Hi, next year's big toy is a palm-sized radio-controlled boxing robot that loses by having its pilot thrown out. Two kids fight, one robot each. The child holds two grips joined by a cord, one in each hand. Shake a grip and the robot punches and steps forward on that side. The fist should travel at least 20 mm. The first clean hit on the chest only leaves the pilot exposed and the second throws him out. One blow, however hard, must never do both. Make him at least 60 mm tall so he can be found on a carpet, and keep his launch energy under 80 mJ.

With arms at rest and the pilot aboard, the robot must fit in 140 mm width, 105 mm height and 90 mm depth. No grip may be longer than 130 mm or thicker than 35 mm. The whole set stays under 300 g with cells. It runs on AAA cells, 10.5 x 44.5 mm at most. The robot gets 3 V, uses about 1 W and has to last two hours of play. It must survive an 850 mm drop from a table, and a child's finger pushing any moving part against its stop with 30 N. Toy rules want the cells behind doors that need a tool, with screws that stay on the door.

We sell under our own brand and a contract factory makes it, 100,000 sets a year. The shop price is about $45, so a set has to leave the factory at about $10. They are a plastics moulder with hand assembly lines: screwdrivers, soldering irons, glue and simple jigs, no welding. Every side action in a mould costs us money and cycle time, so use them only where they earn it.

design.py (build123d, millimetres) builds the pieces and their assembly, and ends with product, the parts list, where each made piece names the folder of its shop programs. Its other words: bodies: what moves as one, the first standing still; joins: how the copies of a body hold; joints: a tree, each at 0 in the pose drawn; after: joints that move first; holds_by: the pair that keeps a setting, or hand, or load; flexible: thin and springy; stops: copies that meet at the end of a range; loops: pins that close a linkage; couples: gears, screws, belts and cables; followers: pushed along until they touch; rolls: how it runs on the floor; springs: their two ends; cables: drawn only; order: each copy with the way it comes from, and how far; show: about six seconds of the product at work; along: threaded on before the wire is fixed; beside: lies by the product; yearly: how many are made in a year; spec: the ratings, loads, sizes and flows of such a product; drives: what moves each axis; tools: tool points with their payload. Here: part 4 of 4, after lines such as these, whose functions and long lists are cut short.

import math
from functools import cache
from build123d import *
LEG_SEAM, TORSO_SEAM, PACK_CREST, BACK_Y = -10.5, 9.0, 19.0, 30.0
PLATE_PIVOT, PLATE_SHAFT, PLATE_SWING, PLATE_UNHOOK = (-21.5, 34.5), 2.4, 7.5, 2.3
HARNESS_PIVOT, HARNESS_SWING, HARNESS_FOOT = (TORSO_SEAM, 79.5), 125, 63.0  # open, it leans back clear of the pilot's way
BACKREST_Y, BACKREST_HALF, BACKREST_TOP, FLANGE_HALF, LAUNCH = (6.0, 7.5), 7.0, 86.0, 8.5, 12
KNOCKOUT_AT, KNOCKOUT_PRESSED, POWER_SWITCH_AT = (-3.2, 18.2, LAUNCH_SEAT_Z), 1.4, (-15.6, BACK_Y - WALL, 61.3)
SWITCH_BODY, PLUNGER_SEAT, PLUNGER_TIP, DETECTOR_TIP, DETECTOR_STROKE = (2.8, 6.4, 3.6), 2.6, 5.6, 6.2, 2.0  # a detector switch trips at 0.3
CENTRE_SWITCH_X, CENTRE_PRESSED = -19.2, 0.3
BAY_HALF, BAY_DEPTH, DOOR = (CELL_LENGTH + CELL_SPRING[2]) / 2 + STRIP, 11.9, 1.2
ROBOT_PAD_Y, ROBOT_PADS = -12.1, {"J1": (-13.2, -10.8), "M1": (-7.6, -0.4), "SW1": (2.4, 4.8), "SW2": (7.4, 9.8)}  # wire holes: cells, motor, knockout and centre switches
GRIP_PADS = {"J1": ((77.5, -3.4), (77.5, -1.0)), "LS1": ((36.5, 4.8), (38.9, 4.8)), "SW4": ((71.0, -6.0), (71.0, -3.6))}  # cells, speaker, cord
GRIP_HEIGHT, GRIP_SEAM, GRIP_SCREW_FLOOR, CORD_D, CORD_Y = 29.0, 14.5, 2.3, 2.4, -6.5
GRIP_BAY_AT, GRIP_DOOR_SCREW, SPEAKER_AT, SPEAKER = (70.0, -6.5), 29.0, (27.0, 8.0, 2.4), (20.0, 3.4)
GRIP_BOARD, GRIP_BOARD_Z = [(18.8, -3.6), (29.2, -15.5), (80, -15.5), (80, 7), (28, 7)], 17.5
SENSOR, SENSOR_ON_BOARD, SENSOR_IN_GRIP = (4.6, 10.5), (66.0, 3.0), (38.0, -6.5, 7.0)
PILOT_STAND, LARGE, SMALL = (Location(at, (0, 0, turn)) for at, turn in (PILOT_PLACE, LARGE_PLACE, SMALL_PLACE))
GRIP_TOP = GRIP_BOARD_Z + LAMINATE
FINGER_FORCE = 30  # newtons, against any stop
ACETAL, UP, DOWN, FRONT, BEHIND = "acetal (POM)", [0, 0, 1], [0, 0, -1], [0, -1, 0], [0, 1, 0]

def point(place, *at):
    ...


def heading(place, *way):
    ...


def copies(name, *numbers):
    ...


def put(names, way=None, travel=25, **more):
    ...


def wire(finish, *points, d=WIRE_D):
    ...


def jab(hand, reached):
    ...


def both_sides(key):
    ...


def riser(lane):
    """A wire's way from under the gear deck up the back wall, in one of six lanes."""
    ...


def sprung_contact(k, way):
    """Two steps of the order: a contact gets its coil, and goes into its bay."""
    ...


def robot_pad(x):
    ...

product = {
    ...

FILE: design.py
    # Robot, 3 V, 0.8 A stalled: two AAA cells -> slide switch -> J1 -> resettable fuse -> H-bridge, and a 3.3 V step-up converter for radio and controller;
    # M1 -> motor; SW1 <- knockout switch; SW2 <- centre switch.
    # Large grip, 4.5 V, 0.4 A at most: three AAA cells -> J1 -> slide switch -> 3.3 V regulator -> radio controller and voice chip; LS1 -> speaker; SW4 <- cord <- the small grip's shake sensor.
    # The slide switch cuts the motor; so do the end of a pulse, a knockout and the loss of radio.
    # The cord has two cores, to the two pads of SW4 and the two leads of the sensor, and is drawn as one
    "cables": [
        wire("red rubber", (-24.5, 14.7, 19.2), (-24, 11, 18), (-19, 10, 16.6), (-12.5, 11.5, 18), *riser(0), (-9.4, 24.5, 59.4), (-11, 21, 60.8), (-13.1, 21.5, 61.3), (-13.1, 24.6, 61.3)),
        wire("red rubber", *robot_pad(ROBOT_PADS["J1"][0]), *riser(3), (-9.4, 25.5, 60.6), (-11.4, 19.5, 62.4), (-15.2, 20, 61.6), (-15.6, 24.6, 61.3)),
        wire("black rubber", (-24.5, 14.7, 8.4), (-23, 11.5, 9), (-16, 11, 13), *robot_pad(ROBOT_PADS["J1"][1])[::-1]),
        *(wire("yellow rubber", *robot_pad(x), *riser(lane), (-8.2, 26 + k, 61), (-8.3, 25.2 + k, 66), (-6.6, 25 + k, 67.9), (-4.2 + 1.4 * k, 24.8 + k, 67.9), (-3.8 + 1.2 * k, KNOCKOUT_AT[1] + SWITCH_BODY[1] / 2, 67.9))
          for k, (x, lane) in enumerate(zip(ROBOT_PADS["SW1"], (2, 5)))),
        *(wire("green rubber", *robot_pad(x), (-9.1 + k, 11.4, 22), (-9.1 + k, 11.4, 28), (-12, 13.5 + k, 31), (-18.5, 14.5 + 2 * k, 33), (-20.2, 14.5 + 2 * k, 36), (CENTRE_SWITCH_X, 14.5 + 2 * k, 38.4)) for k, x in enumerate(ROBOT_PADS["SW2"])),
        wire("blue rubber", *robot_pad(ROBOT_PADS["M1"][0]), *riser(1), (-7.8, 25, 61), (-8.1, 22, 62.9), (-8.1, 19, 62.9)),
        wire("white rubber", *robot_pad(ROBOT_PADS["M1"][1]), *riser(4), (-3, 26.5, 60.5), (6.5, 25, 61), (8.1, 22, 62.9), (8.1, 19, 62.9)),
        wire("red rubber", *(point(LARGE, *at) for at in ((94.5, 4.3, 15.3), (93, 3, 20), (83, -2, 22.5), (*GRIP_PADS["J1"][0], 21), (*GRIP_PADS["J1"][0], GRIP_TOP)))),
        wire("black rubber", *(point(LARGE, *at) for at in ((45.5, -17.3, 15.3), (49, -18.5, 20), (66, -15, 24), (76, -5.5, 23.5), (*GRIP_PADS["J1"][1], 21), (*GRIP_PADS["J1"][1], GRIP_TOP)))),
        *(wire("white rubber", *(point(LARGE, *at) for at in ((x - 8, 8, SPEAKER_AT[2] + SPEAKER[1]), (x - 7, 7.5, 9), (x, y, 14), (x, y, GRIP_BOARD_Z)))) for x, y in GRIP_PADS["LS1"]),
        wire("black rubber", *(point(LARGE, x, CORD_Y, z) for x, z in ((71, GRIP_TOP + 1.3), (82, 20.5), (100, 16), (108, GRIP_SEAM), (113, GRIP_SEAM), (118, GRIP_SEAM), (123, GRIP_SEAM))), point(LARGE, 148, -8, 9), point(LARGE, 185, -18, 1.3), point(LARGE, 200, -52, 1.3),
             point(SMALL, 162, -30, 1.3), point(SMALL, 114, -10, 9), *(point(SMALL, x, CORD_Y, z) for x, z in ((89, GRIP_SEAM), (84, GRIP_SEAM), (79, GRIP_SEAM), (74, GRIP_SEAM), (56, 8), (SENSOR_IN_GRIP[0] + SENSOR[1], SENSOR_IN_GRIP[2]))), d=CORD_D),
    ],
    # The wires are soldered before each shell is shut, and are not steps of their own
    "order": [
        put("Body back-1"), put("Single contact-1", BEHIND), *sprung_contact(1, BEHIND), *sprung_contact(2, BEHIND),
        put(["Slide switch-1", "Slide switch knob-1"], FRONT, 30), put(["Detector switch-1", "Detector switch plunger-1"], FRONT, 30),
        {"group": "motor", "steps": [put(["Motor-1", "Motor rotor-1"]), put("Pinion-1", DOWN, 10)]},
        {"group": "drive", "steps": [put("Gear deck-1"), put(copies("Gear pin", 1, 2), UP), put("Compound gear-1", UP), put("Compound gear-2", UP), put("Motor holder-1", UP), put(copies("Short screw", 5, 6), UP),
                                     put("@motor", UP, 35), put("Rotary plate-1", UP, 35), put(["Detector switch-2", "Detector switch plunger-2"], [-1, 0, 0], 10)]},
        put("@drive", FRONT, 45),
        # The launch spring goes in squeezed under a pin through the back wall, and the launcher over that pin; the pin is then set over the pressed tab until the latch is in.
        put("Launch spring-1", FRONT), put("Launcher-1", path=[[0, 0, 3.2], [0, -25, 0]]),
        {"group": "cockpit", "steps": [put("Cockpit frame-1"), put("Robot board-1", BEHIND), put(copies("Short screw", 3, 4), BEHIND), put(["Left shoulder mount-1", "Right shoulder mount-1"], BEHIND)]},
        put("@cockpit", FRONT, 40), put(copies("Screw", 5, 6, 7, 8), BEHIND),
        # The body now lies on its back: levers, latch and hit plate lie in their forks and guides until the front shell shuts them in.
        *both_sides("leg"), put(["Return spring-1", *copies("Latch spring", 1, 2)], FRONT), put("Launcher latch-1", FRONT, 30, aside={name: [0, 0, -0.3] for name in ("Launcher-1", "Detector switch plunger-1")}),
        {"group": "weak spot", "steps": [put("Hit plate-1"), put("Harness hook-1", FRONT, 15)]}, put("@weak spot", FRONT),
        {"group": "front", "steps": [put("Body front-1"), put(["Left chest armour-1", "Right chest armour-1"], FRONT, 15), put(copies("Short screw", 1, 2), BEHIND)]},
        put("@front", FRONT, 30), put(copies("Screw", 1, 2, 3, 4), FRONT),
        {"group": "harness", "steps": [put("Harness-1"), put("Harness spring-1", DOWN, 20)]},
        put("@harness", path=[[0, -0.85, 0.1], [0, 0, 25]]), put("Harness pin-1", [1, 0, 0], 20), put("Harness pin-2", [-1, 0, 0], 20),
        *both_sides("arm"),
        *(step for k, name in ((1, "Left"), (2, "Right")) for step in ({"group": f"heel {k}", "steps": [put(f"{name} rear support-1"), put(f"Rear wheel-{k}", FRONT, 20)]}, put(f"@heel {k}", BEHIND, 30))),
        put(copies("Screw", 9, 10), BEHIND), put(copies("Cell", 1, 2), BEHIND), put("Keeper washer-1", BEHIND),
        put("Battery door-1", path=[[0, 0.4, 1.55], [0, 20, 0]], turn={"at": [0, BACK_Y - DOOR, 3], "axis": [-1, 0, 0], "angle": 12}), put("Door screw-1", BEHIND),
        {"group": "pilot", "steps": [put("Pilot back-1"), put("Pilot front-1", heading(PILOT_STAND, 0, -1, 0), 15)]}, put("@pilot", UP),
        {"group": "grip board", "steps": [put("Grip board-1"), put(["Slide switch-2", "Slide switch knob-2"], UP), put(["Push switch-1", "Push switch plunger-1"], UP), put("Shake sensor-1", UP), put("Switch cap-1", UP)]},
        {"group": "grip cover", "steps": [put("Large grip cover-1"), put("@grip board", DOWN), put(copies("Short screw", 7, 8), DOWN), put(["Button-1", "Cord collar-1"], DOWN, 30)]},
        {"group": "large grip", "steps": [put("Large grip base-1"), put("Speaker-1", UP), put("Single contact-3", DOWN), *(step for k in (3, 4, 5) for step in sprung_contact(k, DOWN)),
                                          put("@grip cover", UP), put(copies("Screw", 13, 14, 15, 16), DOWN),
                                          put(copies("Cell", 3, 4, 5), DOWN), put(copies("Keeper washer", 2, 3), DOWN), put("Grip door-1", DOWN), put(copies("Door screw", 2, 3), DOWN)]},
        put("@large grip", UP),
        {"group": "small grip", "steps": [put("Small grip base-1"), put(["Shake sensor-2", "Cord collar-2"], UP), put("Small grip cover-1", UP), put(copies("Screw", 17, 18, 19, 20), UP)]}, put("@small grip", UP),
    ],
    "show": [*jab("left", 6), *jab("right", 12), *jab("left", 18), {"move": {"hit": PLATE_UNHOOK}, "seconds": 0.25}, {"move": {"hit": 1.5, "harness": 2.4}, "seconds": 0.15},
             {"move": {"hit": 0.3}, "seconds": 0.15}, {"move": {"harness": HARNESS_SWING}, "seconds": 0.6}, {"move": {"hit": 0}, "seconds": 0.1},
             *jab("right", 24), {"move": {"hit": PLATE_SWING}, "seconds": 0.4}, {"move": {"launch": LAUNCH}, "seconds": 0.3}, {"move": {"hit": 0}, "seconds": 0.6}],
    # Volts and watts are the robot's; the large grip has its own 4.5 V
    "spec": {"grams": 258, "volts": 3, "watts": 1, "run_hours": 2, "use": "toy", "drop_mm": 850,
             "loads": [{"joint": joint, "newtons": FINGER_FORCE} for joint in ("hit", "harness", "launch", "left shoulder", "right shoulder")]},
}
